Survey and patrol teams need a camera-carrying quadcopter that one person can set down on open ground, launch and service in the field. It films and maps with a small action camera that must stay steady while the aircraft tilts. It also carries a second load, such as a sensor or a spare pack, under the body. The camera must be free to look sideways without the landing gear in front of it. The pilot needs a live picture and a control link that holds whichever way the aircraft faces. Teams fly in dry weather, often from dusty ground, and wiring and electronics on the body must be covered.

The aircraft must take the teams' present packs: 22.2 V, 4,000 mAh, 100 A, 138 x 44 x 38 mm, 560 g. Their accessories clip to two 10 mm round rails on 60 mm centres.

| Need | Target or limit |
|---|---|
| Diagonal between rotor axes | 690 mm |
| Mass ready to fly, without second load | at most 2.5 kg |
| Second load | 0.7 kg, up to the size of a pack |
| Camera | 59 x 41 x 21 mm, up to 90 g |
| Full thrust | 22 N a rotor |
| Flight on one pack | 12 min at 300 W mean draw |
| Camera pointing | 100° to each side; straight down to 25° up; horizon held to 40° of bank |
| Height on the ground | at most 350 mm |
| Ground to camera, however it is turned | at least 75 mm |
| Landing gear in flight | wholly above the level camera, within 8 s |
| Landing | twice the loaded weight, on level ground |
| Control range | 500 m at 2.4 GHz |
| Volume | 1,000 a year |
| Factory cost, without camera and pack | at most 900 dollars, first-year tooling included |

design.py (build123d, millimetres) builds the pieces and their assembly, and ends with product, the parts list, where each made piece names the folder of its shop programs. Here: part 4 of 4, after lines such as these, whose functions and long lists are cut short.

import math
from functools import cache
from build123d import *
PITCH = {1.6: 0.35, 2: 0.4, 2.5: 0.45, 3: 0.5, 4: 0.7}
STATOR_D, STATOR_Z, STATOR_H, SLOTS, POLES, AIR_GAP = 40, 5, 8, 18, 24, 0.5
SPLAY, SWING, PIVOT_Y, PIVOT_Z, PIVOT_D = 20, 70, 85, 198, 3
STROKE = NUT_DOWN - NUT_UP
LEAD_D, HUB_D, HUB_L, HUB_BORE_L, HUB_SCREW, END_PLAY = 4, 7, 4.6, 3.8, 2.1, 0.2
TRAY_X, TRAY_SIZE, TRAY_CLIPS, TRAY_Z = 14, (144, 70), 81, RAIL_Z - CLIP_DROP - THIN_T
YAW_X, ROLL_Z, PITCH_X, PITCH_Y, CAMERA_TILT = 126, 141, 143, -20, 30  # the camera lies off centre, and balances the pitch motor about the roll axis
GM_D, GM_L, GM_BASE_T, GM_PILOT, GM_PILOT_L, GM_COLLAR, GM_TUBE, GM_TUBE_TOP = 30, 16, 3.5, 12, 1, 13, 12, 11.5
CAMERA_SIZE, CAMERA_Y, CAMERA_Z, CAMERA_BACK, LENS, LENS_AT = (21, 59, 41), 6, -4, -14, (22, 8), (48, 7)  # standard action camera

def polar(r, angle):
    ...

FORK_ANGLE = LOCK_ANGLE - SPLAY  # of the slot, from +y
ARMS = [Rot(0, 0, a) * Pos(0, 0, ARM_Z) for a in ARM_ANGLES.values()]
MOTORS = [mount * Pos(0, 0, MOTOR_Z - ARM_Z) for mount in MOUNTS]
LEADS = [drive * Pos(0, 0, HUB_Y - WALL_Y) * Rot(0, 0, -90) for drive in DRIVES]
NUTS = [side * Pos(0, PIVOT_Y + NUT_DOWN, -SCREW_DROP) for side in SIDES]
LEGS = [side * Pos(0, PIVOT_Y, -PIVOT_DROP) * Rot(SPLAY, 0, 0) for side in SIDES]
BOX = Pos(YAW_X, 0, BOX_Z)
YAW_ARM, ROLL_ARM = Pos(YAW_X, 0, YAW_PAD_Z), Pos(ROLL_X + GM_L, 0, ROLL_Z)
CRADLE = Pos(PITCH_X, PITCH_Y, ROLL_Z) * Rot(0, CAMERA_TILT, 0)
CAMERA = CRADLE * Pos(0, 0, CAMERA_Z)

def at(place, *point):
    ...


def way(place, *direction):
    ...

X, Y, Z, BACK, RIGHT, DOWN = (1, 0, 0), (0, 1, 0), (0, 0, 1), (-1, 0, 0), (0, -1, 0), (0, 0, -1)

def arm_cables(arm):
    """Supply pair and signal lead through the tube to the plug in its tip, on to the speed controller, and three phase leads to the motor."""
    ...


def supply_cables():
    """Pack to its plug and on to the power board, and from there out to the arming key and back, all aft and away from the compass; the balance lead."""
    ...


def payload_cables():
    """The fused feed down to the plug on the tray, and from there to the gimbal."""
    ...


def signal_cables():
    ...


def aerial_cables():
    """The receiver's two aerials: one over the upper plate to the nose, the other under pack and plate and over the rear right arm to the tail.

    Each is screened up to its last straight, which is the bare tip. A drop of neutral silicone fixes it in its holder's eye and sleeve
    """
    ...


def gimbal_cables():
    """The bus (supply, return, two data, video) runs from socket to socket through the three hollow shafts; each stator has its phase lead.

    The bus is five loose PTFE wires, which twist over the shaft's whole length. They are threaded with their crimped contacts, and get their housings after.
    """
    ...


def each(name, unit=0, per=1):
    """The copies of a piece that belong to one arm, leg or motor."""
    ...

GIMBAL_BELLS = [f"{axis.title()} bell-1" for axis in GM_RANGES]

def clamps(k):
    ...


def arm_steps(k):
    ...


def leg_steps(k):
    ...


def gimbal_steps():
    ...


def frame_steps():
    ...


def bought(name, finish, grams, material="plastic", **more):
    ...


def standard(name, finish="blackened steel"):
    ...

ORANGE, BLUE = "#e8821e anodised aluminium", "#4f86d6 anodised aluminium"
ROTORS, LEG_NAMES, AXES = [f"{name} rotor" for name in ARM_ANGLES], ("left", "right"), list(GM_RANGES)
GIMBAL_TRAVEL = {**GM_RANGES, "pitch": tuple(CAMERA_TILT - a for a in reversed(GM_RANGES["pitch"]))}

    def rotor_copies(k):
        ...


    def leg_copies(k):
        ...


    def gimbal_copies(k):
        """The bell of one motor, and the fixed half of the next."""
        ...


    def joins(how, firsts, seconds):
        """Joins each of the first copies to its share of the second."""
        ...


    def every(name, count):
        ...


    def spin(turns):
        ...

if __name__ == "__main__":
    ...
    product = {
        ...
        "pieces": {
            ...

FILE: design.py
            **{f"{pair} {half}": bought(name, "#e6c23a plastic", grams) for half in ("socket", "plug") for pair, name, grams in (
                ("Main", "XT90-S anti-spark connector pair 90 A, socket with bridged arming plug", 7.5), ("Pack", "XT90 connector pair 90 A", 7.5),
                ("Payload", "XT60 connector pair 60 A", 3.5), ("Arm", "keyed three-pole connector pair 30 A, 10 across", 1.5))},
            "Cable tie": bought("cable tie 3 x 150", "black plastic", 0.3, "PA6", flexible=True),
            "Grommet": bought("rubber grommet 10 x 14 x 5", "black rubber", 1, "rubber"), "Damper": bought("gimbal damper ball 12 x 10", "black rubber", 0.8, "silicone"),
            "Slot grommet": bought("rubber grommet for a 12 x 34 slot in 2 mm sheet", "black rubber", 0.9, "rubber"),
            "Window grommet": bought("rubber edge strip for 2 mm sheet, 140 long", "black rubber", 1.4, "rubber"),
            "Lead grommet": bought("rubber grommet 4.6 x 7 x 2", "black rubber", 0.2, "rubber"), "Bus grommet": bought("rubber grommet 1.8 x 3 x 3", "black rubber", 0.03, "rubber"),
            "Shaft liner": bought("PTFE sleeve 1.9 x 2.3, 22 long", "white plastic", 0.05, "PTFE"), "Lead sleeve": bought("silicone sleeve 3.4 x 4.3, 6.5 long", "black rubber", 0.04, "silicone"),
            "Battery pad": bought("self-adhesive foam pad 40 x 20 x 3", "black foam", 0.4, "foam"), "Controller pad": bought("double-sided foam pad 28 x 40 x 2", "grey foam", 0.5, "foam"),
            "Camera pad": bought("self-adhesive foam pad 44 x 24 x 1.5", "black foam", 0.3, "foam"), "Transmitter tape": bought("double-sided foam tape 22 x 16 x 1", "black foam", 0.1, "foam"),
            **{f"{kind} pad": bought("self-adhesive hook-and-loop pad pair 30 x 10", "black fabric", 0.4, "fabric") for kind in ("Canopy", "Plug")},
            "Board spacer": bought("nylon spacer 5 x 2.7 x 4", "white plastic", 0.1, "PA6"),
            "Arm fuse": bought("surface-mount fuse 30 A, 10 x 3 x 3", "white plastic", 0.3),
            "Gap strip": bought("closed-cell foam strip 132 x 22 x 2", "black foam", 0.6, "foam"),
            "Tail strip": bought("closed-cell foam strip 132 x 22 x 2, notched for a lead", "black foam", 0.6, "foam"),
            "Orange washer": bought("anodised washer M2.5, 6 x 1", ORANGE, 0.06, "aluminium"), "Blue washer": bought("anodised washer M2.5, 6 x 1", BLUE, 0.06, "aluminium"),
            **{f"{kind} shim": bought("brass shim washer 4.1 x 5.8 x 0.5", "brass", 0.06, "brass") for kind in ("Motor", "Gimbal")},
            **{f"{kind} clip": standard("DIN6799 3.2", "stainless steel") for kind in ("Motor", "Gimbal")},
            **{f"{kind} bearing {ring} ring": standard("BEARING 684", "stainless steel") for kind in ("Motor", "Gimbal") for ring in ("outer", "inner")},
            **{f"{kind} screw": standard("ISO7380 M2.5x6") for kind in ("Spacer", "Hanger", "Cheek", "Camera", "Post")},
            **{f"{kind} nut": standard("ISO10511 M2.5") for kind in ("Root", "Clip", "Board", "Holder")},
            "Retract screw": standard("ISO7380 M2.5x5"), "Block screw": standard("ISO7380 M2.5x10"), "Thrust washer": standard("ISO7089 M3", "brass"), "End washer": standard("ISO7089 M2", "brass"),
            "Bracket screw": standard("ISO7380 M2.5x8"), "Board screw": standard("ISO7380 M2.5x12"), "Holder screw": standard("ISO7380 M2.5x10"),
            "Clip screw": standard("ISO7380 M2.5x25"), "Root screw": standard("ISO7380 M2.5x30"), "Clamp screw": standard("ISO4762 M2.5x20"),
            "Motor screw": standard("ISO7380 M3x5"), "Propeller screw": standard("ISO7380 M3x10"), "Leg bolt": standard("ISO7380 M3x22"), "Leg nut": standard("ISO10511 M3"),
            "Box screw": standard("ISO4762 M2x5"), "Cradle screw": standard("ISO4762 M2x5"), "Base screw": standard("ISO4762 M2x10"), "Pad screw": standard("ISO10642 M2x8"),
            "Gearmotor screw": standard("ISO4762 M1.6x5"), "Hub screw": standard("ISO4026 M2x3"), "Tee screw": standard("TAPPING 2.2x13"),
            "Pivot pin": standard("ISO2338 3x16", "steel"), "Block dowel": standard("ISO2338 2.5x6", "steel"),
        },
        "bodies": {
            "frame": ["Lower plate-1"],
            **{name: rotor_copies(k) for k, name in enumerate(ROTORS)},
            **{f"{side} leg": leg_copies(k) for k, side in enumerate(LEG_NAMES)},
            **{f"{side} nut": each("Drive nut", k) for k, side in enumerate(LEG_NAMES)},
            **{f"{side} lead screw": each("Lead screw", k) + each("Hub screw", k) + each("Gearmotor shaft", k) for k, side in enumerate(LEG_NAMES)},
            **{name: gimbal_copies(k) for k, name in enumerate(AXES)},
        },
        # Screws in metal threads are set with threadlocker, and lead screws, pins and slots are greased; neither is listed
        # Glue is epoxy in motors and legs; pads, electronics and gimbal covers sit on adhesive film and peel off
        "joins": [
            *[join for name in ("Inner clamp", "Root clamp") for k, plate in enumerate(("Lower plate-1", "Upper plate-1"))
              for join in joins("clamp", each(name, k, 4), every("Arm tube", 4)) + joins("press", each(name, k, 4), [plate])],
            *[join for k in range(4) for join in joins("clamp", clamps(k), each("Arm tube", k))],
            *joins("tie", every("Cable tie", 4), every("Arm tube", 4)), *joins("tie", every("Cable tie", 4), every("Speed controller", 4)),  # shut by a ratchet head
            *joins("glue", every("Stator core", 4), every("Motor base", 4)), *joins("glue", every("Magnet set", 4), every("Flux ring", 4)),
            *joins("glue", every("Flux ring", 4), every("Bell cap", 4)), *joins("press", every("Motor shaft", 4), every("Bell cap", 4)),
            *joins("press", every("Motor bearing outer ring", 8), every("Motor base", 4)), *joins("press", every("Block dowel", 2), every("Retract frame", 2)),
            *joins("press", every("Pivot pin", 2), every("Leg trunnion", 2)), *joins("press", every("Foot", 4), every("Skid tube", 2)),
            *joins("glue", every("Leg tube", 2), every("Leg trunnion", 2)),  # the bond takes up the play of the tube's bore
            *joins("clamp", every("Tee half", 4), every("Leg tube", 2)), *joins("clamp", every("Tee half", 4), every("Skid tube", 2)),
            *[[f"Grommet-{k + 1}", f"Rail-{k % 2 + 1}", "press"] for k in range(4)],
            *[[f"Rail clip-{k + 1}", f"Rail-{k % 4 // 2 + 1}", "clamp"] for k in range(8)],
            *joins("press", every("Rail clip", 8), ["Battery tray-1", "Gimbal plate-1"]), *joins("press", every("Clip nut", 8), every("Rail clip", 8)),
            *joins("glue", every("Gimbal stator", 3), every("Gimbal motor base", 3)), *joins("glue", every("Sensor magnet", 3), every("Gimbal shaft", 3)),
            *joins("glue", every("Gimbal rotor", 3), GIMBAL_BELLS), *joins("press", every("Gimbal shaft", 3), GIMBAL_BELLS),
            *joins("press", every("Shaft liner", 3), every("Gimbal shaft", 3)), *joins("press", every("Lead sleeve", 3), every("Gimbal motor base", 3)),
            *joins("press", every("Gimbal bearing outer ring", 6), every("Gimbal motor base", 3)), *joins("glue", every("Gimbal cover", 2), ["Yaw arm-1", "Roll arm-1"]),
            *joins("glue", ["Inertial sensor-1", "Camera pad-1"], ["Camera cradle-1"]), *joins("glue", [*every("Battery pad", 2), "Controller pad-1", "Receiver-1", "Cell monitor-1"], ["Upper plate-1"]),
            ["Flight controller-1", "Controller pad-1", "glue"], ["Satellite module-1", "Upper deck-1", "glue"],
            *joins("glue", [*every("Gap strip", 3), "Tail strip-1"], ["Lower plate-1"]), *joins("glue", every("Arm fuse", 4), ["Power board-1"]),  # silicone under the strips, solder under the fuses
            *joins("glue", ["Transmitter bracket-1", "Video transmitter-1"], ["Transmitter tape-1"]),
            *joins("tie", every("Battery strap", 2), ["Battery-1"]), *joins("tie", every("Battery strap", 2), ["Upper plate-1"]),  # shut by hook and loop
            *joins("glue", every("Canopy pad", 2), every("Canopy bracket", 2)), *joins("glue", every("Canopy pad", 2), ["Canopy-1"]),
            *joins("glue", ["Battery tray-1", "Payload socket-1"], ["Plug pad-1"]),  # the pads part between hook and loop, so canopy and plugs come off
        ],
        "joints": [
            *[{"name": name, "type": "hinge", "on": "frame", "moves": name, "at": at(motor, 0, 0, STATOR_Z), "axis": Z} for name, motor in zip(ROTORS, MOTORS)],
            *[{"name": f"{side} leg", "type": "hinge", "on": "frame", "moves": f"{side} leg", "at": at(leg, 0, 0, 0), "axis": way(leg, *X), "range": [0, SWING]} for side, leg in zip(LEG_NAMES, LEGS)],
            *[{"name": f"{side} nut", "type": "slide", "on": "frame", "moves": f"{side} nut", "at": at(place, 0, 0, 0), "axis": way(place, *RIGHT), "range": [0, STROKE]} for side, place in zip(LEG_NAMES, NUTS)],
            *[{"name": f"{side} lead screw", "type": "hinge", "on": "frame", "moves": f"{side} lead screw", "at": at(lead, 0, 0, 0), "axis": way(lead, *Z)} for side, lead in zip(LEG_NAMES, LEADS)],
            {"name": "yaw", "type": "hinge", "on": "frame", "moves": "yaw", "at": at(BOX, 0, 0, -GM_L / 2), "axis": Z, "range": GIMBAL_TRAVEL["yaw"]},
            {"name": "roll", "type": "hinge", "on": "yaw", "moves": "roll", "at": at(ROLL_ARM, -GM_L / 2, 0, 0), "axis": X, "range": GIMBAL_TRAVEL["roll"]},
            {"name": "pitch", "type": "hinge", "on": "roll", "moves": "pitch", "at": at(CRADLE, 0, -GM_L / 2, 0), "axis": RIGHT, "range": GIMBAL_TRAVEL["pitch"]},
        ],
        "stops": [*[{"joint": f"{side} nut", "at": end, "between": [f"Drive nut-{k + 1}", f"Retract cheek-{2 * k + 1}"]} for k, side in enumerate(LEG_NAMES) for end in (0, STROKE)],
                  *[{"joint": axis, "at": end, "between": [GIMBAL_BELLS[k], f"Gimbal motor base-{k + 1}"]} for k, axis in enumerate(AXES) for end in GIMBAL_TRAVEL[axis]]],
        "loops": [{"between": [f"{side} leg", f"{side} nut"], "type": "slot", "at": at(place, 0, 0, 0), "axis": X, "along": way(leg, 0, *polar(1, FORK_ANGLE))}
                  for side, place, leg in zip(LEG_NAMES, NUTS, LEGS)],
        # The gearmotor turns the screw, the screw moves the nut and the nut swings the leg; the chain is listed from the leg backward
        "couples": [{"follows": f"{side} lead screw", "drive": f"{side} nut", "ratio": 360 / PITCH[LEAD_D], "between": [f"Lead screw-{k + 1}", f"Drive nut-{k + 1}"]} for k, side in enumerate(LEG_NAMES)],
        # The legs' figures are at the pivot, after the self-locking screw; their peak is set by the retract board's current cut-off.
        "drives": [
            *[{"joint": name, "by": each("Stator core", k) + each("Magnet set", k), "rated": 0.25, "peak": 0.5, "speed": 31800} for k, name in enumerate(ROTORS)],
            *[{"joint": f"{side} leg", "by": each("Gearmotor", k) + each("Gearmotor shaft", k), "rated": 0.45, "peak": 0.7, "speed": 12} for k, side in enumerate(LEG_NAMES)],
            *[{"joint": name, "by": each("Gimbal stator", k) + each("Gimbal rotor", k), "rated": 0.03, "peak": 0.05, "speed": 100} for k, name in enumerate(AXES)],
        ],
        "tools": [{"on": "Camera cradle-1", "at": at(CAMERA, CAMERA_BACK + CAMERA_SIZE[0] / 2, CAMERA_Y + CAMERA_SIZE[1] / 2, 0), "payload_kg": 0.09},
                  {"on": "Battery tray-1", "at": [TRAY_X, 0, TRAY_Z], "payload_kg": 0.7}],
        "balances": True,
        # Rails and their loads:
        #   22.2 V, 82 A at most: pack (100 A) > 10 AWG > XT90 pack plug > power board > XT90-S arming key in the plus lead > 90 A fuse and shunt.
        #   The key hangs free behind the tray and is the outside disconnect: it goes in after the canopy is on, and pulling it cuts every load.
        #   The pack has no cut-off of its own, which would drop the craft: the monitor on its balance lead warns for each cell, the flight controller lands at low voltage, and it is charged off the craft.
        #   22.2 V, 20 A to each rotor: power board > 30 A arm fuse > 16 AWG pair in the arm > 30 A arm plug > 40 A speed controller > three phase leads > stator. Commutation is by back EMF.
        #   22.2 V, 1 A: 2 A fuse > XT60 payload plug on the tray > gimbal controller > bus through the hollow shafts > three encoder and bridge boards > stators; the bus ends at the inertial sensor.
        #   22.2 V, 0.2 A: the same fuse > front right arm > video transmitter, with the video from the gimbal's signal lead.
        #   5 V, 0.5 A: 1.5 A fuse > 3 A converter on the power board > flight controller (> receiver, satellite module), and nothing else.
        #   22.2 V, 0.5 A: 1 A fuse > retract board > its own current-limited 5 V, 3 A converter > two bridges > two gearmotors, which take 1.2 A to start and are cut off at 0.8 A.
        #   The flight controller's throttle, leg and gimbal commands cross the power board into those same leads.
        #   There are no brakes, fans or wired stop button: the radio's motor cut stops the rotors, and without a signal the craft lowers its legs and lands.
        # The gimbal's bus and phase leads and the balance, video, satellite, receiver and controller leads have several cores, each drawn as one cable; the pairs in the arms are twisted
        # Not drawn: braided sleeves on the leads below the lower plate, and slit foam round them in its two slots
        "cables": [*(c for arm in ARMS for c in arm_cables(arm)), *supply_cables(), *payload_cables(), *signal_cables(), *aerial_cables(), *gimbal_cables()],
        "order": [*(step for k in range(4) for step in arm_steps(k)), *(step for k in range(2) for step in leg_steps(k)), *gimbal_steps(), *frame_steps()],
        "show": [
            {"move": {**spin(2), "pitch": CAMERA_TILT}, "seconds": 1, "steady": True},
            {"move": {**spin(6), "left leg": SWING, "right leg": SWING}, "seconds": 2, "steady": True},
            {"move": {**spin(8), "yaw": 90, "pitch": CAMERA_TILT - 90}, "seconds": 1, "steady": True},
            {"move": {**spin(10), "yaw": -60, "roll": 30, "pitch": 20}, "seconds": 1, "steady": True},
            {"move": {**spin(12), "yaw": 0, "roll": -25, "pitch": 0}, "seconds": 1, "steady": True},
            {"move": {**spin(15), "roll": 0, "left leg": 0, "right leg": 0}, "seconds": 1.5, "steady": True},
        ],
        "carries": [{"on": ["Battery tray-1"], "newtons": 7}],
        "spec": {
            "grams": 2200,
            "volts": 22.2, "watts": 300, "run_hours": 0.2,  # mean draw in flight; 1800 W at full throttle on a fresh pack
            "loads": [{"on": f"Motor base-{k + 1}", "newtons": 22, "way": Z, "at": at(motor, 0, 0, 0)} for k, motor in enumerate(MOTORS)],  # thrust at 5300 rpm
        },
    }
